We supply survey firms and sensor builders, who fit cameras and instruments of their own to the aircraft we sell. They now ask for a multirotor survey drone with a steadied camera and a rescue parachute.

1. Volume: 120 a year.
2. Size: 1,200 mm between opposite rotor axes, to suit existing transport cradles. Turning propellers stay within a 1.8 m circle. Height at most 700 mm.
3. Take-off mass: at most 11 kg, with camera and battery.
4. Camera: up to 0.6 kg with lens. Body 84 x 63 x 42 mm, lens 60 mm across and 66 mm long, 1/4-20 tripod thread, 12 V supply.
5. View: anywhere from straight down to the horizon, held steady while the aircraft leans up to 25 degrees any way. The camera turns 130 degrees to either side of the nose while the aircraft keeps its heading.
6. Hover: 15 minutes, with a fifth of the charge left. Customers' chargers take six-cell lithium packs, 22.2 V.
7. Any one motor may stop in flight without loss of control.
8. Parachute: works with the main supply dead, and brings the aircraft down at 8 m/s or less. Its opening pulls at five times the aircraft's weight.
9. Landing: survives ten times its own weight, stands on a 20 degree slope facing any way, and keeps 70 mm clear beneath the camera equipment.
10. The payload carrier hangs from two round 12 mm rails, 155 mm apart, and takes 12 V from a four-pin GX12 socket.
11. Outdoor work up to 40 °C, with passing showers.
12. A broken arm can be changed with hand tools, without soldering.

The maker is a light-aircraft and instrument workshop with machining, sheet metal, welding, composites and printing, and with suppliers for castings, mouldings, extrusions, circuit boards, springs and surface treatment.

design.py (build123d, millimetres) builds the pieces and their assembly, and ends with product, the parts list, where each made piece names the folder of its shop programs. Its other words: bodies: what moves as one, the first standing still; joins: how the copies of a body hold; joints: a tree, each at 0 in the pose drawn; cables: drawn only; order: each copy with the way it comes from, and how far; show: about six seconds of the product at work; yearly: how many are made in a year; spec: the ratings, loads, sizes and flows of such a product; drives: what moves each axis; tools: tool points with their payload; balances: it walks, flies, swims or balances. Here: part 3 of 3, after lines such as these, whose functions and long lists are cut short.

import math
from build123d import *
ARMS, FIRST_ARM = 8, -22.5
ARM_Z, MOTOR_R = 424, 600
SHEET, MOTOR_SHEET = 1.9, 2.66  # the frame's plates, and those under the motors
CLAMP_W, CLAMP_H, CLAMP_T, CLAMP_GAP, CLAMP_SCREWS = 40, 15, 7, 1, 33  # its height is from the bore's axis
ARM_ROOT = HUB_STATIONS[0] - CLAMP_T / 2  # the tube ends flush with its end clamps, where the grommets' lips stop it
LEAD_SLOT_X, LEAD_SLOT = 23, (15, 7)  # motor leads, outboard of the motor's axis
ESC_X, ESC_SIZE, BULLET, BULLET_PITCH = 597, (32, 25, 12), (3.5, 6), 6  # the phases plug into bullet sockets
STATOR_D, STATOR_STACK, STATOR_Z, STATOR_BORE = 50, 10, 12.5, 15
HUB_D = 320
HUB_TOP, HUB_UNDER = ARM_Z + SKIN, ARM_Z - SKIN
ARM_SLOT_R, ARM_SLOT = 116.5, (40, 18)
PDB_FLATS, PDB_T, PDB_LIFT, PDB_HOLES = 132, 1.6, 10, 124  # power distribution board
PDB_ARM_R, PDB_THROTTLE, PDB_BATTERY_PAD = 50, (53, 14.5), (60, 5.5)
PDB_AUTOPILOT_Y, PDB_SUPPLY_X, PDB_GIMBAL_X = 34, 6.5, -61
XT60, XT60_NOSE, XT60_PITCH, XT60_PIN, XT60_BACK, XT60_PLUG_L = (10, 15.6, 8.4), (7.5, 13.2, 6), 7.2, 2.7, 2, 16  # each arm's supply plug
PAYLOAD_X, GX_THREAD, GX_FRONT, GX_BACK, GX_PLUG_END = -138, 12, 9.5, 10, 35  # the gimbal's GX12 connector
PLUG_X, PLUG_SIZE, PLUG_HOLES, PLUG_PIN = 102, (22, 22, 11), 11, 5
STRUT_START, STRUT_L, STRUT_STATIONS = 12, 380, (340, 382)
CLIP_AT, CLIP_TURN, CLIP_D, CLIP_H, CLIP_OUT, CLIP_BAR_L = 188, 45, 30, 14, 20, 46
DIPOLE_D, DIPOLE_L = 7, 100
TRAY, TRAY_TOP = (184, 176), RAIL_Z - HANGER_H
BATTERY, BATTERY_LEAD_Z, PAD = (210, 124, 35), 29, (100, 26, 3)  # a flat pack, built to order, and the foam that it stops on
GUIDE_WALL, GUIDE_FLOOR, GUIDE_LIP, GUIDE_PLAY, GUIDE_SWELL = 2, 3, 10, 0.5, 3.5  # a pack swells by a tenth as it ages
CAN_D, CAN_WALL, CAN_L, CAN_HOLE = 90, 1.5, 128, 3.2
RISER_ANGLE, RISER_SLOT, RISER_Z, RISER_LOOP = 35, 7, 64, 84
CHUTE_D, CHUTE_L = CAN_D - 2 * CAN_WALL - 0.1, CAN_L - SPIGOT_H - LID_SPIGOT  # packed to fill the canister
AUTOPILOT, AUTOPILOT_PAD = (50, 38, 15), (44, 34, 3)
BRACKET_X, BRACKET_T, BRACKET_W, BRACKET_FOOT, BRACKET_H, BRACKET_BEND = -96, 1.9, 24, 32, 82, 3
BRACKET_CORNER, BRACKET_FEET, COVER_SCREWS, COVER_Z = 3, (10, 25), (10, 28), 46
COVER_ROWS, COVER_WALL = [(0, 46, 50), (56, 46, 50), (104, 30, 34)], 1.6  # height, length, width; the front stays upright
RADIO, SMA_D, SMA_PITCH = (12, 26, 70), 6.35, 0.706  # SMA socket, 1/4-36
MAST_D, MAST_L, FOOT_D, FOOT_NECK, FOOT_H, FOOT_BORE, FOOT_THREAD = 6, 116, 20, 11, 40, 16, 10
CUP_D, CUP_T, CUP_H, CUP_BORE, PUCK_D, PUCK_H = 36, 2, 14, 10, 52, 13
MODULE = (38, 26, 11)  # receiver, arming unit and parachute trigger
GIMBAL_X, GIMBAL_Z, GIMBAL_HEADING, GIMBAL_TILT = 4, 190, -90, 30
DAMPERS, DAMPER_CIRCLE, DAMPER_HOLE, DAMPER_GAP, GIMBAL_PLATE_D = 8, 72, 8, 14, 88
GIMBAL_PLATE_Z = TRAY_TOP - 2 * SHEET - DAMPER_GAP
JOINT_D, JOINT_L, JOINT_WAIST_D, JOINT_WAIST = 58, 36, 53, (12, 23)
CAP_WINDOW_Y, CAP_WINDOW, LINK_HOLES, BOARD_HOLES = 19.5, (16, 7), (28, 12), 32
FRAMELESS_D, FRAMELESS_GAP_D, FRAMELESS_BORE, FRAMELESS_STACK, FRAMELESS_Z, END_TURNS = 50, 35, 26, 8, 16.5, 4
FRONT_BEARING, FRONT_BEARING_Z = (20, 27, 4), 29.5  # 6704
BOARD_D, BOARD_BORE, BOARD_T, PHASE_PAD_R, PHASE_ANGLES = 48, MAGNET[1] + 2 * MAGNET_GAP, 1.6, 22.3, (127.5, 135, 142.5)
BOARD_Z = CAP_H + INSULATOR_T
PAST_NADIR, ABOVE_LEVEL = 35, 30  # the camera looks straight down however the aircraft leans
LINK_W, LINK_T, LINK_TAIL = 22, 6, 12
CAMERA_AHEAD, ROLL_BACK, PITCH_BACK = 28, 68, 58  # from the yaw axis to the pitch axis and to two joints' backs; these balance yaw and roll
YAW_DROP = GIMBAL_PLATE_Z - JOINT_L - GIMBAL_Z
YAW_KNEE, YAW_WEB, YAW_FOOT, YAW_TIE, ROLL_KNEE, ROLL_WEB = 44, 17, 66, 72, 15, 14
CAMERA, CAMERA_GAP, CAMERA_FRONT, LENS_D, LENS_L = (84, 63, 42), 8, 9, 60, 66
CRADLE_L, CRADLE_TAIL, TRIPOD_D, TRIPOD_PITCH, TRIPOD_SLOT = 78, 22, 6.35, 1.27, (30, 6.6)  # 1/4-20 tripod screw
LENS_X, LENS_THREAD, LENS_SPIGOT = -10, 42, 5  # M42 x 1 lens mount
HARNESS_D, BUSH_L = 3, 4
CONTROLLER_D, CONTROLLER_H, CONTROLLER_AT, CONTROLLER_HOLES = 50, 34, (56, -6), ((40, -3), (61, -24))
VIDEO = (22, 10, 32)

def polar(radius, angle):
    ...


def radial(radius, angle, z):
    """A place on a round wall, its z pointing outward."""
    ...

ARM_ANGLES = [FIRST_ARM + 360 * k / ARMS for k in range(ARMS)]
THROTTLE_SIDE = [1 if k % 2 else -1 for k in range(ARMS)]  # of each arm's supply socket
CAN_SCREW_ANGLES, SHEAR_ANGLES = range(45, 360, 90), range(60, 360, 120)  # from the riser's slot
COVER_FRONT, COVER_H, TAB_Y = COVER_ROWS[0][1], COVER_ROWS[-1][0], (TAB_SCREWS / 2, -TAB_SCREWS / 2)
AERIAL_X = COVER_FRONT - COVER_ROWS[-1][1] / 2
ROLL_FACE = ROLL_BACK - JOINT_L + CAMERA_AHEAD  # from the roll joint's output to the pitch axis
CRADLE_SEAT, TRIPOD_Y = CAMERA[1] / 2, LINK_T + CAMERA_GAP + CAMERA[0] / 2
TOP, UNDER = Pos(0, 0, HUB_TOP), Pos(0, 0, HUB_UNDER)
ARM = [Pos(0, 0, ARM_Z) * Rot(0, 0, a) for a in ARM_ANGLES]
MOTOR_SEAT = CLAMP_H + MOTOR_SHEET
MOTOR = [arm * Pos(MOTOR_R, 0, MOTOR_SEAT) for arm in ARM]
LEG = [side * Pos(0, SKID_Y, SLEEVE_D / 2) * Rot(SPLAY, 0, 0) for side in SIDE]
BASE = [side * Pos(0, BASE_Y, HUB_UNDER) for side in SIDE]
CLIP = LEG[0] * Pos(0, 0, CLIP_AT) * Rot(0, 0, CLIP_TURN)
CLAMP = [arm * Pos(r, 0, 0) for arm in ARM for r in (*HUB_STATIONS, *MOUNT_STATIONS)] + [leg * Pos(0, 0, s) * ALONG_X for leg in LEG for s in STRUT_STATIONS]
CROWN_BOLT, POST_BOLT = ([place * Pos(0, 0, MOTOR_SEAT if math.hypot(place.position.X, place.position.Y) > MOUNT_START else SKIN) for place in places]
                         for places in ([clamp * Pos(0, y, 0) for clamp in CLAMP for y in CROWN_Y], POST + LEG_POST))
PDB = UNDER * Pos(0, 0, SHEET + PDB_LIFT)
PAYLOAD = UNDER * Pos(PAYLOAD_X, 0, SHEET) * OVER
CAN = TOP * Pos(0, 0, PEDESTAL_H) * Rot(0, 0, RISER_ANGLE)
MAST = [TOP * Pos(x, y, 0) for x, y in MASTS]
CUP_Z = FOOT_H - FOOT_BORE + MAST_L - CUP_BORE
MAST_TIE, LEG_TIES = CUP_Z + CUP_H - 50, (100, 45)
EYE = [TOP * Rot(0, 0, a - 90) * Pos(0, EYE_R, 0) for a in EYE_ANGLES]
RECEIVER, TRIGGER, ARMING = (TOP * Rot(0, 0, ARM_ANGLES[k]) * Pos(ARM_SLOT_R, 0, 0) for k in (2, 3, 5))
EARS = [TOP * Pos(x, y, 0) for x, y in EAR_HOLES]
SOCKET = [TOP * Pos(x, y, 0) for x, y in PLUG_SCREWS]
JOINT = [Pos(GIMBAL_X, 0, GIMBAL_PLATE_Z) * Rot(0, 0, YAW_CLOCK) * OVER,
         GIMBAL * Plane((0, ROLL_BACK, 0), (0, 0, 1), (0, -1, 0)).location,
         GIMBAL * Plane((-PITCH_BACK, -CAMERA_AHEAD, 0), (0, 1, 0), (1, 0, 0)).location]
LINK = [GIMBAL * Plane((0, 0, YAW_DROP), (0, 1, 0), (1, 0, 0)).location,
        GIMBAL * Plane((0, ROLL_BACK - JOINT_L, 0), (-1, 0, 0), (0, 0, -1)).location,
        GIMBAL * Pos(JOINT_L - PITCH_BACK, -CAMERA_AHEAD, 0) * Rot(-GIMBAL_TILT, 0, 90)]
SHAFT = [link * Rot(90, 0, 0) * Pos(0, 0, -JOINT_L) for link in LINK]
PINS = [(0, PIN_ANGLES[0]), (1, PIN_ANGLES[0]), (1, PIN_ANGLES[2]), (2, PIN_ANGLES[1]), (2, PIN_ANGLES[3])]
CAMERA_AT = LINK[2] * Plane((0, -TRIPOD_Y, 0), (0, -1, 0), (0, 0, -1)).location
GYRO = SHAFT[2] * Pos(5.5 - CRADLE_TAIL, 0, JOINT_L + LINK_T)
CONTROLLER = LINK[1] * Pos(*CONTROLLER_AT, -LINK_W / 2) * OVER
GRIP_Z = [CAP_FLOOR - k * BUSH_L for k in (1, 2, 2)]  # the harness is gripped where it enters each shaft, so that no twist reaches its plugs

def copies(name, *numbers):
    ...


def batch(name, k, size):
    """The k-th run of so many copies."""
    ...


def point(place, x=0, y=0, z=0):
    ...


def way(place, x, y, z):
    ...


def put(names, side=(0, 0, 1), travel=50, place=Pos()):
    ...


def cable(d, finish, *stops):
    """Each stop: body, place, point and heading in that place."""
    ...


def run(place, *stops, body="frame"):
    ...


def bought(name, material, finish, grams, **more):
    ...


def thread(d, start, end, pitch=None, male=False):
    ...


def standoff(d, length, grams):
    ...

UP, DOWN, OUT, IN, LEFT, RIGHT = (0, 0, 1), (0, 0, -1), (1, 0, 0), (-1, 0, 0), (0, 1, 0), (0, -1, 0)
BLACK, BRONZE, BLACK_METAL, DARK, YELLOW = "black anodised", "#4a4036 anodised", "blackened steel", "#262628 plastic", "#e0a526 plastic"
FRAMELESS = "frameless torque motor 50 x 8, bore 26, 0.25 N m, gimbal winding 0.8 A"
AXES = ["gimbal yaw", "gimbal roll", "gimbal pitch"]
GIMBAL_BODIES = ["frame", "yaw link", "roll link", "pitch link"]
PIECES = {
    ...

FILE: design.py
    "Mast cable tie": bought("cable tie 2.5 x 100, nylon, 80 N", "pa66", "black plastic", 0.2, flexible=True),
    "Leg cable tie": bought("cable tie 2.5 x 160, nylon, 80 N", "pa66", "black plastic", 0.4, flexible=True),
    "Harness tie": bought("cable tie 2.5 x 100, nylon, 80 N", "pa66", "black plastic", 0.2, flexible=True),
    "Window grommet": bought("edge grommet for a 24 x 28 opening, 2 mm panel", "rubber", "black rubber", 0.8),
    "Motor lead grommet": bought("oval grommet for a 15 x 7 slot, 2.5 to 3 mm panel", "rubber", "black rubber", 0.4),
    "Skid plug": bought("tube end plug or cap, plug for tube dia. 16 x 1-2", "polyethylene", "black plastic", 1, flexible=True),
    "Arm grommet": bought("open end grommet for tube 25 x 1", "rubber", "black rubber", 1),
    "Harness bush": bought("cable bush 9 x 6.5 x 4", "silicone", "black rubber", 0.2),
    "Harness grip": bought("cable bush 9 x 3 x 4", "silicone", "black rubber", 0.3),
    "Gimbal controller": bought("three-axis gimbal controller, 12 V 1 W", "ABS", DARK, 28),
    "Damping ball": bought("gimbal damping ball 16 x 14 for 8 mm holes", "silicone", "black rubber", 2.5),
    "Gimbal stator": bought(FRAMELESS, "laminated silicon steel", "steel", 39.6),
    "Gimbal windings": bought(FRAMELESS, "copper, potted", "copper", 43),
    "Gimbal rotor": bought(FRAMELESS, "steel ring with neodymium magnets", "nickel", 32.5),
    "Output bearing outer ring": bought("ball bearing 6704 ZZ, 20 x 27 x 4", "bearing steel 100Cr6", "steel", 4),
    "Output bearing inner ring": bought("ball bearing 6704 ZZ, 20 x 27 x 4", "bearing steel 100Cr6", "steel", 2),
    "Rear bearing outer ring": {"bought": "BEARING 6800"},
    "Rear bearing inner ring": {"bought": "BEARING 6800"},
    "Wave washer": bought("wave spring washer for bearing 626, 18.6 x 15.3 x 0.25, 25 N", "spring steel", "bright steel", 0.172, flexible=True),
    "Encoder magnet": bought("encoder ring magnet 20 x 12 x 5, diametric", "neodymium", "nickel", 7.5),
    "Camera": bought("mapping camera 24 MP, 12 V 4 W", "magnesium", DARK, 320, threads=[
        thread(TRIPOD_D, (0, -CRADLE_SEAT, 0), (0, 6 - CRADLE_SEAT, 0), TRIPOD_PITCH),
        thread(LENS_THREAD, (LENS_X, 0, CAMERA_FRONT), (LENS_X, 0, CAMERA_FRONT - LENS_SPIGOT - 3), 1)]),
    "Camera lens": bought("camera lens 25 mm, M42 x 1", "aluminium and glass", DARK, 125, threads=[thread(LENS_THREAD, (0, 0, 0), (0, 0, -LENS_SPIGOT), 1, True)]),
    "Tripod screw": bought("tripod screw 1/4-20 x 10.5, slotted, with nylon patch", "stainless steel 304", "stainless", 7,
                           threads=[thread(TRIPOD_D, (0, 0, 0), (0, 0, -LINK_T - 4.5), TRIPOD_PITCH, True)]),
    "Gyro module": bought("gimbal gyro and accelerometer module with camera supply, serial", "ABS", DARK, 2),
    "Video transmitter": bought("5.8 GHz video transmitter, 7 to 26 V, 2 W", "aluminium", BLACK, 16, threads=[thread(SMA_D, (0, 0, 0), (0, 0, -6), SMA_PITCH, True)]),
    "Video aerial": bought("5.8 GHz mushroom aerial, SMA", "ASA", DARK, 11, threads=[thread(SMA_D, (0, 0, 0), (0, 0, 6.5), SMA_PITCH)]),
    "Stand-off": standoff(3, 2 * CLAMP_H, 1.7),
    "Board stand-off": standoff(3, PDB_LIFT, 0.5),
    "Shear screw": bought("nylon pan head screw M2.5 x 8", "PA6", "white plastic", 0.1, threads=[thread(2.5, (0, 0, 0), (0, 0, -8), male=True)]),
    **{name: {"bought": standard} for name, standard in {
        "Frame screw": "ISO4762 M3x40", "Leg screw, thread lock": "ISO7380 M3x25", "Skid screw": "ISO4762 M3x30", "Pinch screw": "ISO4762 M3x16",
        "Rail screw, thread lock": "ISO4762 M3x16", "Hub screw, thread lock": "ISO4762 M3x12", "Hanger screw, thread lock": "ISO4762 M3x10",
        "Deck screw": "ISO4762 M3x10", "Motor screw, thread lock": "ISO7380 M3x6", "Yaw screw, thread lock": "ISO7380 M3x8",
        "Link screw, thread lock": "ISO7380 M3x12", "Power board screw, thread lock": "ISO7380 M3x6", "Socket screw, nylon patch": "ISO7380 M3x16",
        "Mast screw, thread lock": "ISO4762 M4x10", "Cap screw, thread lock": "ISO4762 M2x8", "Board screw, thread lock": "ISO4762 M2x8",
        "Output screw, thread lock": "ISO4762 M2.5x12", "Controller screw, nylon patch": "ISO4762 M2.5x12",
        "Strut screw": "ISO4762 M3x40", "Pedestal screw, nylon patch": "ISO4762 M3x10", "Clinch nut": "CLINCH M3", "Catch stud": "STUD M3x30",
        "Clamp screw, thread lock": "ISO7380 M3x20", "Lower plate screw, thread lock": "ISO7380 M3x8", "Upper plate screw, thread lock": "ISO7380 M3x6",
        "Stand-off screw, thread lock": "ISO7380 M3x8",
        "Cover screw": "TAPPING 2.9x13", "Guide screw": "TAPPING 2.9x13", "Eye screw, thread lock": "ISO7380 M5x10",
        **dict.fromkeys(("Frame nut", "Skid nut", "Strut nut", "Pinch nut", "Deck nut", "Catch nut"), "ISO10511 M3")}.items()},
}

DRIVER = "Joint driver and encoder board"
LINKS = ["Yaw arm-1", "Roll arm-1", "Camera cradle-1"]


def stop_pins(j):
    return [f"Stop pin-{n + 1}" for n, (joint, _) in enumerate(PINS) if joint == j]


def joint_fixed(j):
    singles = ("Joint housing", "Joint cap", "Board insulator", DRIVER, "Gimbal stator", "Gimbal windings", "Output bearing outer ring", "Rear bearing outer ring",
               "Wave washer", "Harness grip")
    return ([f"{name}-{j + 1}" for name in singles] + batch("Cap screw, thread lock", j, 4) + batch("Board screw, thread lock", j, 2)
            + batch("Link screw, thread lock", j - 1, 4) + stop_pins(j) + copies("Harness bush", j))


def joint_moving(j):
    singles = ("Joint shaft", "Gimbal rotor", "Encoder magnet", "Output bearing inner ring", "Rear bearing inner ring")
    return [f"{name}-{j + 1}" for name in singles] + batch("Output screw, thread lock", j, 4) + [LINKS[j], f"Harness bush-{3 + j}"]


def propeller_of(k):
    return f"Propeller {'CW' if k % 2 else 'CCW'}-{k // 2 + 1}"


BODIES = {
    "frame": ["Bottom plate-1"],
    **{f"rotor {k + 1}": [f"Motor bell-{k + 1}", propeller_of(k), f"Hub washer-{k + 1}", *batch("Hub screw, thread lock", k, 2)] for k in range(ARMS)},
    "yaw link": joint_moving(0) + joint_fixed(1) + ["Video transmitter-1", "Video aerial-1", "Harness tie-1"],
    "roll link": joint_moving(1) + joint_fixed(2) + ["Gimbal controller-1", *copies("Controller screw, nylon patch", 1, 2)],
    "pitch link": joint_moving(2) + ["Camera-1", "Camera lens-1", "Tripod screw-1", "Gyro module-1"],
}

# "glue" is retaining compound in the gimbal's joints, epoxy on the masts and the aerial, and foam tape under pads and cases;
# "tie" is a hook-and-loop strap or a cable tie; "snap" is a rubber lip that is pulled through its hole; a plug is pressed on by hand
HALVES = ("Tube clamp", "Clamp cap")
JOINS = [
    *[[clamp, f"Arm tube-{k + 1}", "clamp"] for k in range(ARMS) for half in HALVES for clamp in batch(half, k, 4)],
    *[[clamp, f"Leg strut-{k + 1}", "clamp"] for k in range(2) for half in HALVES for clamp in batch(half, 2 * ARMS + k, 2)],
    *[[f"Arm socket-{n}", other, how] for n in range(1, ARMS + 1) for other, how in (("Power board-1", "solder"), (f"Arm plug-{n}", "press"))],
    ["Power plug-1", "Power socket-1", "press"],
    *[[f"Speed controller-{n}", f"Controller plate-{n}", "glue"] for n in range(1, ARMS + 1)],
    *[[f"Skid tee-{n}", f"Leg strut-{n}", "clamp"] for n in (1, 2)],
    *[[f"{name}-{n + 1}", f"Skid-{n // 2 + 1}", "press"] for name in ("Skid sleeve", "Skid plug") for n in range(4)],
    ["Aerial clip-1", "Leg strut-1", "clamp"], ["Control aerial-1", "Aerial clip-1", "glue"],
    *[[f"Rail clamp-{n + 1}", f"Payload rail-{n % 2 + 1}", "clamp"] for n in range(8)],
    ["Battery pad-1", "Battery guide-1", "glue"], ["Battery strap-1", "Battery guide-1", "tie"],
    ["Autopilot pad-1", "Top plate-1", "glue"], ["Autopilot-1", "Autopilot pad-1", "glue"], ["Parachute trigger-1", "Top plate-1", "glue"],
    ["Control receiver-1", "Top plate-1", "glue"], ["Arming switch-1", "Top plate-1", "glue"], ["Telemetry radio-1", "Radio cover-1", "glue"],
    *[[f"{a}-{n}", f"{b}-{n}", "glue"] for n in (1, 2) for a, b in (("Mast", "Mast foot"), ("Mast cup", "Mast"), ("Satellite receiver", "Mast cup"))],
    *[[ball, plate, "snap"] for ball in batch("Damping ball", 0, DAMPERS) for plate in ("Battery tray-1", "Gimbal plate-1")],
    *[[f"{a}-{n}", f"{b}-{n}", how] for n in (1, 2, 3) for a, b, how in (
        ("Gimbal stator", "Joint housing", "glue"), ("Gimbal rotor", "Joint shaft", "glue"), ("Encoder magnet", "Joint shaft", "glue"),
        ("Output bearing outer ring", "Joint housing", "glue"), ("Output bearing inner ring", "Joint shaft", "glue"), ("Rear bearing inner ring", "Joint shaft", "glue"))],
    *[[pin, f"Joint housing-{j + 1}", "press"] for j in range(3) for pin in stop_pins(j)],
    *[[f"Arm grommet-{n + 1}", f"Arm tube-{n // 2 + 1}", "press"] for n in range(2 * ARMS)],
    *[[f"Harness bush-{n}", seat, "press"] for n, seat in enumerate((*LINKS[:2], *LINKS), 1)],
    *[[f"Harness grip-{n}", seat, "press"] for n, seat in enumerate(("Gimbal plate-1", *LINKS[:2]), 1)], ["Harness tie-1", LINKS[0], "tie"],
    *[[f"Motor lead grommet-{n}", f"Motor plate-{n}", "snap"] for n in range(1, ARMS + 1)],
    ["Window grommet-1", "Top plate-1", "snap"], *[[nut, "Top plate-1", "press"] for nut in batch("Clinch nut", 0, len(EARS + SOCKET))],
    *[[stud, "Battery tray-1", "press"] for stud in copies("Catch stud", 1, 2)],
    *[[f"{tie}-{n}", rod, "tie"] for n in (1, 2) for tie, rod in (("Mast cable tie", f"Mast-{n}"), ("Leg cable tie", "Leg strut-1"))],
    ["Gyro module-1", "Camera cradle-1", "glue"], ["Video transmitter-1", "Yaw arm-1", "glue"],
]


def clamps(half, sets):
    return [f"{half}-{s + 1}" for s in sets]


def screws(name, pairs):
    return [copy for pair in pairs for copy in batch(f"{name} screw, thread lock", pair, 2)]


def arm_steps(k):
    """The controller's leads go down the tube, plugs first, before the motor plate closes the mount; the arm can then be run on the bench."""
    n, sets = k + 1, (4 * k + 2, 4 * k + 3)
    motor = [f"Motor base-{n}", f"Motor windings-{n}", f"Motor bell-{n}", *batch("Motor bearing", k, 2)]
    return {"group": f"arm {n}", "steps": [
        put(f"Controller plate-{n}"), put([*clamps("Tube clamp", sets), *batch("Stand-off", k, 2)]), put(screws("Lower plate", (*sets, len(CLAMP) + k)), DOWN, 15),
        {"group": f"tube {n}", "steps": [put(f"Arm tube-{n}"), put(f"Arm grommet-{2 * n - 1}", OUT, 15, ARM[k]), put(f"Arm grommet-{2 * n}", IN, 15, ARM[k])]},
        put(f"@tube {n}"), put(clamps("Clamp cap", sets)), put(screws("Clamp", sets)), put(f"Speed controller-{n}"),
        {"group": f"drive {n}", "steps": [put(f"Motor plate-{n}"), put(f"Motor lead grommet-{n}", UP, 10), put(motor), put(batch("Motor screw, thread lock", k, 4), DOWN, 20)]},
        put(f"@drive {n}"), put(screws("Upper plate", sets) + screws("Stand-off", [k]))]}


def leg_steps(k):
    n, leg, sets = k + 1, LEG[k], (4 * ARMS + 2 * k, 4 * ARMS + 2 * k + 1)
    clip = [{"group": "aerial", "steps": [put("Aerial clip-1"), put("Control aerial-1", OUT, 90, CLIP)]}, put("@aerial", DOWN, 200, leg),
            put("Pinch screw-3", OUT, 25, CLIP), put("Pinch nut-3", IN, 15, CLIP)] * (k == 0)
    skid = [put(f"Skid tee-{n}"), put(f"Skid-{n}", OUT, 260, leg), put(f"Skid screw-{n}", LEFT, 40, leg), put(f"Skid nut-{n}", RIGHT, 15, leg),
            *[put(f"{name}-{2 * k + 1 + end}", side, 125, leg) for name in ("Skid sleeve", "Skid plug") for end, side in enumerate((OUT, IN))]]
    return {"group": f"leg {n}", "steps": [
        put(f"Leg cheek-{2 * k + 1}"), put(clamps("Tube clamp", sets), OUT, 40, leg), put(screws("Lower plate", sets), IN, 15, leg),
        *[put(names, OUT, 40, leg) for names in (f"Leg strut-{n}", clamps("Clamp cap", sets), screws("Clamp", sets), f"Leg cheek-{2 * k + 2}", screws("Upper plate", sets))], *clip,
        {"group": f"skid {n}", "steps": skid}, put(f"@skid {n}", DOWN, 50, leg),
        put([f"Strut screw-{n}", f"Pinch screw-{n}"], LEFT, 50, leg), put([f"Strut nut-{n}", f"Pinch nut-{n}"], RIGHT, 15, leg)]}

def joint_steps(j):
    n, at = j + 1, JOINT[j]
    spindle = [put(f"Joint shaft-{n}"), put(f"Gimbal rotor-{n}", DOWN, 35, at), put(f"Encoder magnet-{n}", DOWN, 20, at),
               put([f"Rear bearing inner ring-{n}", f"Rear bearing outer ring-{n}"], DOWN, 15, at),
               put([f"Output bearing inner ring-{n}", f"Output bearing outer ring-{n}"], UP, 15, at)]
    cap = [put(f"Joint cap-{n}"), *[put(f"{name}-{n}", UP, 15, at) for name in ("Wave washer", "Board insulator", DRIVER)], put(batch("Board screw, thread lock", j, 2), UP, 15, at)]
    return {"group": AXES[j], "steps": [
        put(f"Joint housing-{n}"), put(stop_pins(j), UP, 20, at), put([f"Gimbal stator-{n}", f"Gimbal windings-{n}"], DOWN, 35, at),
        {"group": f"spindle {n}", "steps": spindle}, put(f"@spindle {n}", DOWN, 45, at), {"group": f"cap {n}", "steps": cap}, put(f"@cap {n}", DOWN, 20, at),
        put(batch("Cap screw, thread lock", j, 4), DOWN, 15, at), put(LINKS[j], UP, 20, at), put(batch("Output screw, thread lock", j, 4), UP, 18, at),
        put(f"Harness bush-{3 + j}", UP, 10, at)]}


def gimbal_steps():
    yaw, roll, pitch = (joint_steps(j) for j in range(3))
    pitch["steps"] += [put("Gyro module-1", UP, 15, JOINT[2]), put("Camera-1", LEFT, 70, CAMERA_AT), put("Tripod screw-1", RIGHT, 20, CAMERA_AT),
                       put("Camera lens-1", UP, 20, CAMERA_AT)]
    roll["steps"] += [pitch, put("@gimbal pitch", UP, 150, JOINT[1]), put(batch("Link screw, thread lock", 1, 4), DOWN, 20, JOINT[2]),
                      *[put(name, DOWN, 12, JOINT[2]) for name in ("Harness bush-2", "Harness grip-3")], put("Gimbal controller-1", UP, 25),
                      put(copies("Controller screw, nylon patch", 1, 2), UP, 30)]
    yaw["steps"] += [put("Gimbal plate-1"), put(batch("Yaw screw, thread lock", 0, 4)), roll, put("@gimbal roll", UP, 150, JOINT[1]),
                     put(batch("Link screw, thread lock", 0, 4), DOWN, 20, JOINT[1]), put("Video transmitter-1", DOWN, 40), put("Video aerial-1", DOWN, 20),
                     put("Harness grip-1"), *[put(name, DOWN, 12, JOINT[1]) for name in ("Harness bush-1", "Harness grip-2")],
                     {"put": ["Harness tie-1"], "in_place": "tied"}, put(batch("Damping ball", 0, DAMPERS))]
    return yaw


HUB_SETS = [4 * k + station for k in range(ARMS) for station in (0, 1)]
ORDER = [
    put("Bottom plate-1"), put("Payload socket-1"), put("Payload socket nut-1", DOWN, 15),
    put(batch("Rail clamp", 0, 4) + copies("Leg base", 1, 2), DOWN), put(batch("Hanger screw, thread lock", 0, 8)),
    put(batch("Stand-off", 2, 8) + batch("Board stand-off", 0, 4) + batch("Eye post", 0, 3)),
    put(batch("Leg screw, thread lock", 0, 8) + batch("Power board screw, thread lock", 0, 4) + batch("Eye screw, thread lock", 0, 3), DOWN, 30),
    put(clamps("Tube clamp", HUB_SETS)), put(screws("Lower plate", HUB_SETS), DOWN, 15),
    # The arms are laid in and clamped from above, with hub and motor mounts on one flat jig, which sets all eight thrust axes upright
    *[step for k in range(ARMS) for step in (arm_steps(k), put(f"@arm {k + 1}"))], put(clamps("Clamp cap", HUB_SETS)), put(screws("Clamp", HUB_SETS)),
    {"group": "power", "steps": [put("Power board-1"), put(batch("Arm socket", 0, ARMS))]}, put("@power"), put(batch("Power board screw, thread lock", 1, 4)),
    *[{"put": [f"Arm plug-{k + 1}"], "path": [[*polar(XT60_NOSE[0] + 1, a), 0], [0, 0, 40]]} for k, a in enumerate(ARM_ANGLES)],
    {"group": "deck", "steps": [
        put("Top plate-1"), put(batch("Clinch nut", 0, len(EARS + SOCKET)), DOWN, 10), put("Window grommet-1", UP, 10),
        put(["Autopilot pad-1", "Radio bracket-1", "Control receiver-1", "Parachute trigger-1", "Arming switch-1", *copies("Mast foot", 1, 2)]),
        put(copies("Deck screw", 1, 2)), put(copies("Deck nut", 1, 2) + copies("Mast screw, thread lock", 1, 2), DOWN, 20)]},
    # The power socket comes soldered to the board's leads, and rises through its window as the top plate goes on
    put("@deck"), put(screws("Upper plate", HUB_SETS) + screws("Stand-off", range(ARMS, len(POST_BOLT) // 2)) + batch("Riser eye", 0, 3)),
    put("Power socket-1"), put(copies("Socket screw, nylon patch", 1, 2)),
    *[step for k, leg in enumerate(LEG) for step in (
        leg_steps(k), put(f"@leg {k + 1}", DOWN, 30), put(batch("Frame screw", k, 2), OUT, 45, leg), put(batch("Frame nut", k, 2), IN, 15, leg))],
    {"group": "payload", "steps": [
        put("Battery tray-1"), put(copies("Catch stud", 1, 2), UP, 35), put(batch("Rail clamp", 1, 4) + ["Battery guide-1"]),
        {"put": ["Battery pad-1"], "path": [[2 * GUIDE_LIP, 0, 0], [0, 0, 50]]},
        put(batch("Hanger screw, thread lock", 1, 8) + batch("Guide screw", 0, 4), DOWN, 20), gimbal_steps(), put("@gimbal yaw", DOWN, 40),
        *[{"put": copies(name, 1, 2), "path": [[0, 0, -drop], [100, -100, 0]]} for name, drop in (("Catch spacer", 29), ("Catch washer", 9), ("Catch nut", 8))]]},
    put("@payload", DOWN, 50), put(copies("Payload rail", 1, 2), OUT, 230), put("Payload plug-1", DOWN, 20),
    put(copies("Rail screw, thread lock", 1, 3, 5, 7), LEFT, 25), put(copies("Rail screw, thread lock", 2, 4, 6, 8), RIGHT, 25),
    put("Autopilot-1"), put("Pedestal-1"), put(batch("Pedestal screw, nylon patch", 0, 4)),
    put("Canister-1"), *[put(f"Cover screw-{n + 1}", UP, 18, CAN * radial(1, a, 0)) for n, a in enumerate(CAN_SCREW_ANGLES)],
    put("Parachute-1", UP, 140), put("Canister lid-1"), *[put(f"Shear screw-{n + 1}", UP, 12, CAN * radial(1, a, 0)) for n, a in enumerate(SHEAR_ANGLES)],
    {"group": "radio", "steps": [put("Radio cover-1"), put("Telemetry radio-1", DOWN, 115), put("Telemetry aerial-1")]},
    put("@radio", UP, 160), put(copies("Cover screw", 5, 6, 7, 8), IN, 18),
    *[put(copies(name, 1, 2)) for name in ("Mast", "Mast cup", "Satellite receiver")],
    {"put": copies("Mast cable tie", 1, 2) + copies("Leg cable tie", 1, 2), "in_place": "tied"},
    put([propeller_of(k) for k in range(ARMS)]), put(batch("Hub washer", 0, ARMS)), put(batch("Hub screw, thread lock", 0, 2 * ARMS)),
    put("Battery-1", OUT, 270), {"put": ["Battery strap-1"], "in_place": "wound"}, put("Power plug-1", OUT, 20),
]

RED, BLACK_LEAD, WHITE = "#c0281e rubber", "black rubber", "#d8d4c8 rubber"
GH_H, PH_H = 4.3, 6  # JST sockets on the boards: GH for signals, PH for the gimbal's supply
PDB_FACE, LEAD_Z, PORT_Z = PDB.position.Z + PDB_T, HUB_TOP + PLUG_SIZE[2] / 2, AUTOPILOT_PAD[2] + 6
PORT_X, PORT_Y = AUTOPILOT[0] / 2, AUTOPILOT[1] / 2


def battery_leads(side, colour):
    """The pack's sleeved lead goes round the hub's rim to its plug, and the socket's lead down to the board."""
    y, pack_z, turn, socket = side * PDB_BATTERY_PAD[1], TRAY_TOP + GUIDE_FLOOR + BATTERY_LEAD_Z, HUB_D / 2 - 4, PLUG_X - PLUG_SIZE[0]
    bend = (LEAD_Z - pack_z) / 2
    return [cable(6.5, BLACK_LEAD, *run(Pos(), ((BATTERY[0] / 2, y, pack_z), OUT), ((turn, y, pack_z), OUT), ((turn + bend, y, pack_z + bend), UP),
                                        ((turn, y, LEAD_Z), IN), ((PLUG_X + PLUG_SIZE[0], y, LEAD_Z), IN))),
            cable(6.5, colour, *run(Pos(), ((socket, y, LEAD_Z), IN), ((PDB_BATTERY_PAD[0], y, LEAD_Z - socket + PDB_BATTERY_PAD[0]), DOWN),
                                    ((PDB_BATTERY_PAD[0], y, PDB_FACE), DOWN)))]


def arm_leads(arm, hand):
    """The controller's own supply and throttle leads through the tube to their sockets, and three phases on to the motor."""
    face, back, front, low = PDB_FACE - ARM_Z, ESC_X - ESC_SIZE[0] / 2, ESC_X + ESC_SIZE[0] / 2, ESC_SIZE[2] / 2 - CLAMP_H
    slot, tail, (r, y) = MOTOR_R + LEAD_SLOT_X - 1, PDB_ARM_R - XT60_BACK + XT60[0] + XT60_PLUG_L, PDB_THROTTLE
    supply = [cable(3.2, colour, *run(arm, ((tail, side * XT60_PITCH / 2, face + XT60[2] / 2), OUT), ((ARM_ROOT + 30, side * 4, 0), OUT),
                                      ((back - 40, side * 4, low + 2), OUT), ((back, side * 4, low + 2), OUT))) for side, colour in ((1, RED), (-1, BLACK_LEAD))]
    throttle = cable(1.8, WHITE, *run(arm, ((r, hand * y, face + GH_H), UP), ((r + 7, hand * y, face + GH_H + 7), OUT), ((ARM_ROOT - 2, hand * 3, 7), OUT),
                                      ((ARM_ROOT + 30, 0, 6), OUT), ((back - 40, 0, low), OUT), ((back, 0, low), OUT)))
    phases = [cable(2.5, BLACK_LEAD, *run(arm, ((front - BULLET[1], k * BULLET_PITCH, low), OUT), ((front, k * BULLET_PITCH, low), OUT),
                                          ((slot, k * BULLET_PITCH, low + slot - front), UP), ((slot, k * 4, CLAMP_H - 2), UP),
                                          ((slot, k * 4, MOTOR_SEAT + STATOR_Z - STATOR_STACK / 2 - 3), UP))) for k in (-1, 0, 1)]
    return [*supply, throttle, *phases]


def deck_leads():
    """Everything that ends at the autopilot, and the control aerial's coaxial lead."""
    mast_top, inner, outer, half = CUP_Z + CUP_H, ARM_SLOT_R - MODULE[0] / 2, MODULE[0] / 2, MODULE[2] / 2
    radio = (BRACKET_X + AERIAL_X, 0, COVER_Z + COVER_H - COVER_WALL - RADIO[2])
    return [
        *[cable(3, WHITE, *run(TOP, ((x, side * PDB_AUTOPILOT_Y, PDB_FACE + GH_H - HUB_TOP), UP), ((x, side * PDB_AUTOPILOT_Y, PORT_Z - 14), UP),
                                 ((x, side * PORT_Y, PORT_Z), (0, -side, 0)))) for x, side in ((0, 1), (PDB_SUPPLY_X, -1), (-PDB_SUPPLY_X, -1))],
        *[cable(3, BLACK_LEAD, *run(mast, ((21, 0, mast_top), DOWN), ((5, 0, MAST_TIE + 2), DOWN), ((5, 0, MAST_TIE - 2), DOWN),
                                      ((7.5, 0, FOOT_H), (0.1, 0, -1)), ((34, -side * 14, 6), (1, -side * 0.3, 0))),
                *run(TOP, ((-120, side * 17, 5.5), OUT), ((-75, side * 17, 5.5), OUT), ((-45, side * 13, 6), OUT), ((-PORT_X, side * 13, PORT_Z - 2), OUT)))
          for mast, side in zip(MAST, (1, -1))],
        cable(3, WHITE, *run(TOP, (radio, DOWN), ((radio[0], 0, PORT_Z + 14), DOWN), ((radio[0] + 14, 0, PORT_Z), OUT), ((-PORT_X, 0, PORT_Z), OUT))),
        cable(3, RED, *run(ARMING, ((-outer, 0, half), IN)), *run(TOP, ((-62, -17, 10), (1, 1, 0)), ((-42, -7, PORT_Z), OUT), ((-PORT_X, -7, PORT_Z), OUT))),
        *[cable(1.3, colour, *run(RECEIVER, ((-outer, 0, z), IN)), *run(TOP * Rot(0, 0, 45), ((inner - 30, 11, z), (-1, -0.6, 0)), ((CAN_D / 2, 1, z), IN)),
                *run(TOP, ((18, PORT_Y, z + 1.5), (-0.7, -1, 0)))) for z, colour in ((half - 1.4, BLACK_LEAD), (half, RED), (half + 1.4, WHITE))],
        cable(2, "#b08a5a rubber", *run(RECEIVER, ((outer, 0, half), OUT), ((outer + 22, 17, half + 1), (1, 1, 0)), ((outer + 34, 30, -18), DOWN)),
              *run(LEG[0], ((28, -5, STRUT_STATIONS[0] + 5), DOWN)),
              *run(CLIP, ((0, -14, LEG_TIES[0] + 2), DOWN), ((0, -14, LEG_TIES[1] - 2), DOWN), ((0, -CLIP_OUT, 14), DOWN), ((0, -CLIP_OUT, DIPOLE_D / 2), DOWN))),
        cable(2.4, BLACK_LEAD, *run(TRIGGER, ((-outer, 0, half), IN)), *run(TOP * Rot(0, 0, 135), ((inner - 30, -11, half), (-1, 0.6, 0)), ((CAN_D / 2, -1, half), IN)),
              *run(TOP, ((-18, PORT_Y, half + 1.5), (0.7, -1, 0)))),
    ]


def round_pedestal(hand, *stops):
    """Each stop: radius, angle and height above the top plate. Hand 1 goes anticlockwise."""
    return [("frame", TOP * Rot(0, 0, angle), (radius, 0, z), (0, hand, 0)) for radius, angle, z in stops]


def parachute_leads():
    """The firing lead, and the bridle. Its three legs are 450 long and meet over the centre of mass; their slack is packed with the canopy."""
    ways = [round_pedestal(-1, (52, 10, 34), (48, -30, 22), (48, -75, 18), (60, -110, 17)) + run(EYE[1], ((0, 0, 17.3), OUT)),
            round_pedestal(-1, (64, 8, 30), (72, -22, 20)) + run(EYE[2], ((0, 0, 17.3), OUT)), run(EYE[0], ((0, 0, 17.3), IN))]
    legs = [cable(3, "black fabric", *run(CAN, ((CHUTE_D / 2, 0, RISER_Z + 1.5 + 3 * k), OUT), ((RISER_LOOP + 3 * (k - 1), 0, RISER_Z - 36), DOWN)), *on)
            for k, on in enumerate(ways)]
    firing = cable(2, BLACK_LEAD, *run(CAN, ((CHUTE_D / 2, 0, RISER_Z - 1.5), OUT), ((CAN_D / 2 + 6, 0, RISER_Z - 9), DOWN), ((CAN_D / 2 + 4, 2, 0), DOWN)),
                   *round_pedestal(1, (52, 65, 16), (64, 92, 12)), *run(TRIGGER, ((-MODULE[0] / 2, -7, MODULE[2] / 2), OUT)))
    return [*legs, firing]


def through_joint(j):
    """From a joint board's second socket back over the cap and down the hollow shaft, where the harness twists."""
    back, half = GRIP_Z[j], CAP_WINDOW_Y / 2
    return run(JOINT[j], ((0, CAP_WINDOW_Y, BOARD_Z - PH_H), DOWN), ((0, CAP_WINDOW_Y, back), DOWN), ((0, half, back - half), RIGHT), ((0, 0, back), UP),
               ((0, 0, 0), UP), body=GIMBAL_BODIES[j])


def into_joint(j):
    return run(JOINT[j], ((0, -CAP_WINDOW_Y, -3), UP), ((0, -CAP_WINDOW_Y, BOARD_Z - PH_H), UP), body=GIMBAL_BODIES[j])


def phase_lead(j, start, radius):
    """From its pad round under the coils: slack enough to lift the cap off with its board."""
    coils, inward = FRAMELESS_Z - END_TURNS, radius - PHASE_PAD_R
    stops = [(start, PHASE_PAD_R, BOARD_Z + BOARD_T, UP), (start + 9, PHASE_PAD_R + inward / 2, coils - 0.55, (inward, 7, 0)),
             *[(start + a, radius, coils - 0.55, LEFT) for a in (25, 100)], (start + 106, radius, coils, (0, 1, 0.5))]
    return cable(1, "copper", *[(GIMBAL_BODIES[j], JOINT[j] * Rot(0, 0, a), (r, 0, z), heading) for a, r, z, heading in stops])


def gimbal_leads():
    gap, beside, yaw, roll, pitch = GIMBAL_PLATE_Z + SHEET + DAMPER_GAP / 2, (LINK_W + HARNESS_D) / 2, *GIMBAL_BODIES[1:]
    pigtail = (run(Pos(), ((PDB_GIMBAL_X - PH_H, 0, PDB_FACE + 2.5), IN), ((PAYLOAD_X + 12, 0, PAYLOAD.position.Z + GX_BACK + 12), IN))
               + run(PAYLOAD, ((0, 0, -GX_BACK), UP)))
    feed = run(PAYLOAD, ((0, 0, GX_PLUG_END), UP)) + run(Pos(), ((PAYLOAD_X + 23, 0, gap), OUT), ((GIMBAL_X - 36, 0, gap), OUT), ((GIMBAL_X - 16, 9, gap + 3.5), (0.62, 0.78, 0)))
    down_yaw_arm = run(LINK[0], ((0, -LINK_T - 2, 0), RIGHT), ((7, -20, -7), (1, -0.6, -0.9)), ((36, -28, -beside - 0.5), (1, -0.8, 0)),
                       *[((ROLL_BACK + LINK_T / 2, y - YAW_TIE, -beside), RIGHT) for y in (2, -2)], ((ROLL_BACK + 15, 12 - YAW_DROP, -CAP_WINDOW_Y), RIGHT), body=yaw)
    to_controller = run(LINK[1], ((0, -3.5, 0), RIGHT), ((8, -11.5, 0), OUT), body=roll) + run(CONTROLLER, ((*polar(CONTROLLER_D / 2, 166), 8), OUT), body=roll)
    from_controller = (run(CONTROLLER, ((*polar(CONTROLLER_D / 2, 45), 8), (1, 1.5, 0)), body=roll)
                       + run(LINK[1], ((PITCH_BACK + 15, 12 - ROLL_FACE, -CAP_WINDOW_Y), RIGHT), body=roll))
    to_lens = (run(GYRO, ((0, -8, 2), RIGHT), ((0, -28, 2), RIGHT), ((3, -41, -14), (0.2, 0, -1)), ((9, -56, -34), (0.3, -1, 0)), ((15, -71, -14), UP), body=pitch)
               + run(CAMERA_AT, ((LENS_X - LENS_D / 2, 0, CAMERA_FRONT + 58), OUT), body=pitch))
    to_gyro = run(SHAFT[2], ((1.8, 0, JOINT_L), UP), ((-6.2, 0, JOINT_L + LINK_T + 2), IN), ((11 - CRADLE_TAIL, 0, JOINT_L + LINK_T + 2), IN), body=pitch)
    return [
        cable(HARNESS_D, BLACK_LEAD, *pigtail),
        cable(HARNESS_D, BLACK_LEAD, *feed, *into_joint(0)),
        cable(HARNESS_D, BLACK_LEAD, *through_joint(0), *down_yaw_arm, *into_joint(1)),
        cable(HARNESS_D, BLACK_LEAD, *through_joint(1), *to_controller),
        cable(HARNESS_D, BLACK_LEAD, *from_controller, *into_joint(2)),
        cable(HARNESS_D, BLACK_LEAD, *through_joint(2), *to_gyro),
        cable(1.8, BLACK_LEAD, *run(GYRO, ((0, 8, 2), LEFT), ((0, 14, 2), LEFT), ((0, 20, CAMERA_GAP), UP), body=pitch)),
        cable(3, BLACK_LEAD, *to_lens),
        cable(1.8, RED, *run(JOINT[1], ((-3, -CAP_WINDOW_Y, BOARD_Z - PH_H), DOWN), ((-3, -CAP_WINDOW_Y, 0), DOWN), ((-12, -CAP_WINDOW_Y, -9), IN),
                             ((-40, -CAP_WINDOW_Y - 1, 3), (-1, 0, 0.3)), ((-50, -VIDEO[0] / 2, VIDEO[1] / 2), LEFT), body=yaw)),
        *[phase_lead(j, a, PHASE_PAD_R - 1.2 * k) for j in range(3) for k, a in enumerate(PHASE_ANGLES[::-1])],
    ]


# Rails
#   22.2 V, 61 A in a hover, 120 A in a lasting climb, 200 A for seconds at the throttle's limit of 6,800 rpm: battery, 8 AWG leads,
#   anti-spark plug (the main switch), power board's planes. As on other multirotors, the motors' supply has no fuse
#   5 V, 1 A, twice: two step-downs on the power board, each behind its own 2 A fuse and on its own lead; either one runs the autopilot
#   12 V, 3.1 A at the gimbal's peak: a 5 A step-down with a 4 A fuse on each side, which feeds nothing that the flight needs
#   the parachute trigger's own cell, which the autopilot's lead keeps charged
# Loads
#   rotor motors 1 to 8: a 40 A controller under each, whose 14 AWG pair and throttle lead plug into the power board; three plugged phase leads
#   autopilot: 5 V, pack voltage and gimbal serial on one lead from the power board, the second 5 V on another, the eight throttles on a third
#   satellite receivers, telemetry radio, control receiver: 5 V, ground and signal from the autopilot, one lead of three or more cores each
#   parachute trigger: fires the gas generator on the autopilot's command, or by itself on a fall or tumble with all other power gone,
#   and tells the autopilot to cut the throttles; the firing lead plugs into it, outside the canister
#   arming switch: an input of the autopilot; unarmed, or on the pilot's stop command, all throttles are cut. There are no brakes
#   gimbal motors, 0.8 A each: a 2.5 A bridge and a magnetic encoder, good from 30 mT, on the board in each joint; 12 V, serial and video go from the 5 A
#   payload socket under the hub's tail from board to board, through the hollow shafts and the gimbal controller, on to the gyro module,
#   which feeds the camera and the lens's focus drive; a branch goes to the video transmitter.
#   The harness is six loose 24 AWG cores in a braided sleeve, on JST PH plugs with two 2 A contacts to each pole;
#   it is threaded through the shafts before its contacts go into their plugs
# With the top plate lifted, every plug on the power board lies open; arms and legs stay clamped to the bottom plate
CABLES = [*battery_leads(1, RED), *battery_leads(-1, BLACK_LEAD), *[lead for arm, hand in zip(ARM, THROTTLE_SIDE) for lead in arm_leads(arm, hand)],
          *deck_leads(), *parachute_leads(), *gimbal_leads()]

product = {
    "name": "Survey octocopter drone with parachute and three-axis camera gimbal",
    "yearly": 120,
    "pieces": PIECES,
    "bodies": BODIES,
    "joins": JOINS,
    "joints": [
        *[{"name": f"rotor {k + 1}", "type": "hinge", "on": "frame", "moves": f"rotor {k + 1}", "at": point(MOTOR[k], z=STATOR_Z), "axis": DOWN if k % 2 else UP}
          for k in range(ARMS)],
        *[{"name": AXES[j], "type": "hinge", "on": GIMBAL_BODIES[j], "moves": GIMBAL_BODIES[j + 1], "at": point(JOINT[j], z=FRONT_BEARING_Z),
           "axis": way(JOINT[j], *DOWN), "range": span}
          for j, span in enumerate(([-150 - GIMBAL_HEADING, 150 - GIMBAL_HEADING], [-30, 30], [-PAST_NADIR - GIMBAL_TILT, 90 + ABOVE_LEVEL - GIMBAL_TILT]))],
    ],
    "drives": [
        *[{"joint": f"rotor {n}", "by": [f"Motor windings-{n}", f"Motor bell-{n}"], "rated": 0.45, "peak": 0.8, "speed": 6800 * 6} for n in range(1, ARMS + 1)],
        # At 12 V a cold gimbal winding takes 0.8 A, and a hot one a fifth less
        *[{"joint": AXES[j], "by": [f"Gimbal stator-{j + 1}", f"Gimbal rotor-{j + 1}"], "rated": 0.2, "peak": 0.25, "speed": 120} for j in range(3)],
    ],
    # At the centre of camera and lens, which as drawn are part of this payload
    "tools": [{"on": "Camera cradle-1", "at": point(CAMERA_AT, -3), "payload_kg": 0.6}],
    "balances": True,
    "cables": CABLES,
    "order": ORDER,
    "show": [{"move": {**{f"rotor {n}": 1440 * (k + 1) for n in range(1, ARMS + 1)}, **dict(zip(AXES, pose))}, "seconds": 1.5, "steady": True}
             for k, pose in enumerate(((90, 0, 60), (190, 25, 85), (90, -25, -60), (0, 0, 0)))],
    "spec": {"grams": 9000, "volts": 22.2, "watts": 1150, "run_hours": 0.25, "use": "outdoor",
             "loads": [{"on": "Motor base-1", "newtons": 32, "way": UP, "at": point(MOTOR[0])},
                       {"on": "Riser eye-1", "newtons": 500, "way": UP, "at": point(EYE[0], z=19)},
                       {"on": "Pedestal-1", "newtons": 600, "way": DOWN, "at": point(CAN)},
                       *[{"on": f"Leg base-{n}", "newtons": 500, "way": DOWN, "at": point(base)} for n, base in enumerate(BASE, 1)]]},
}
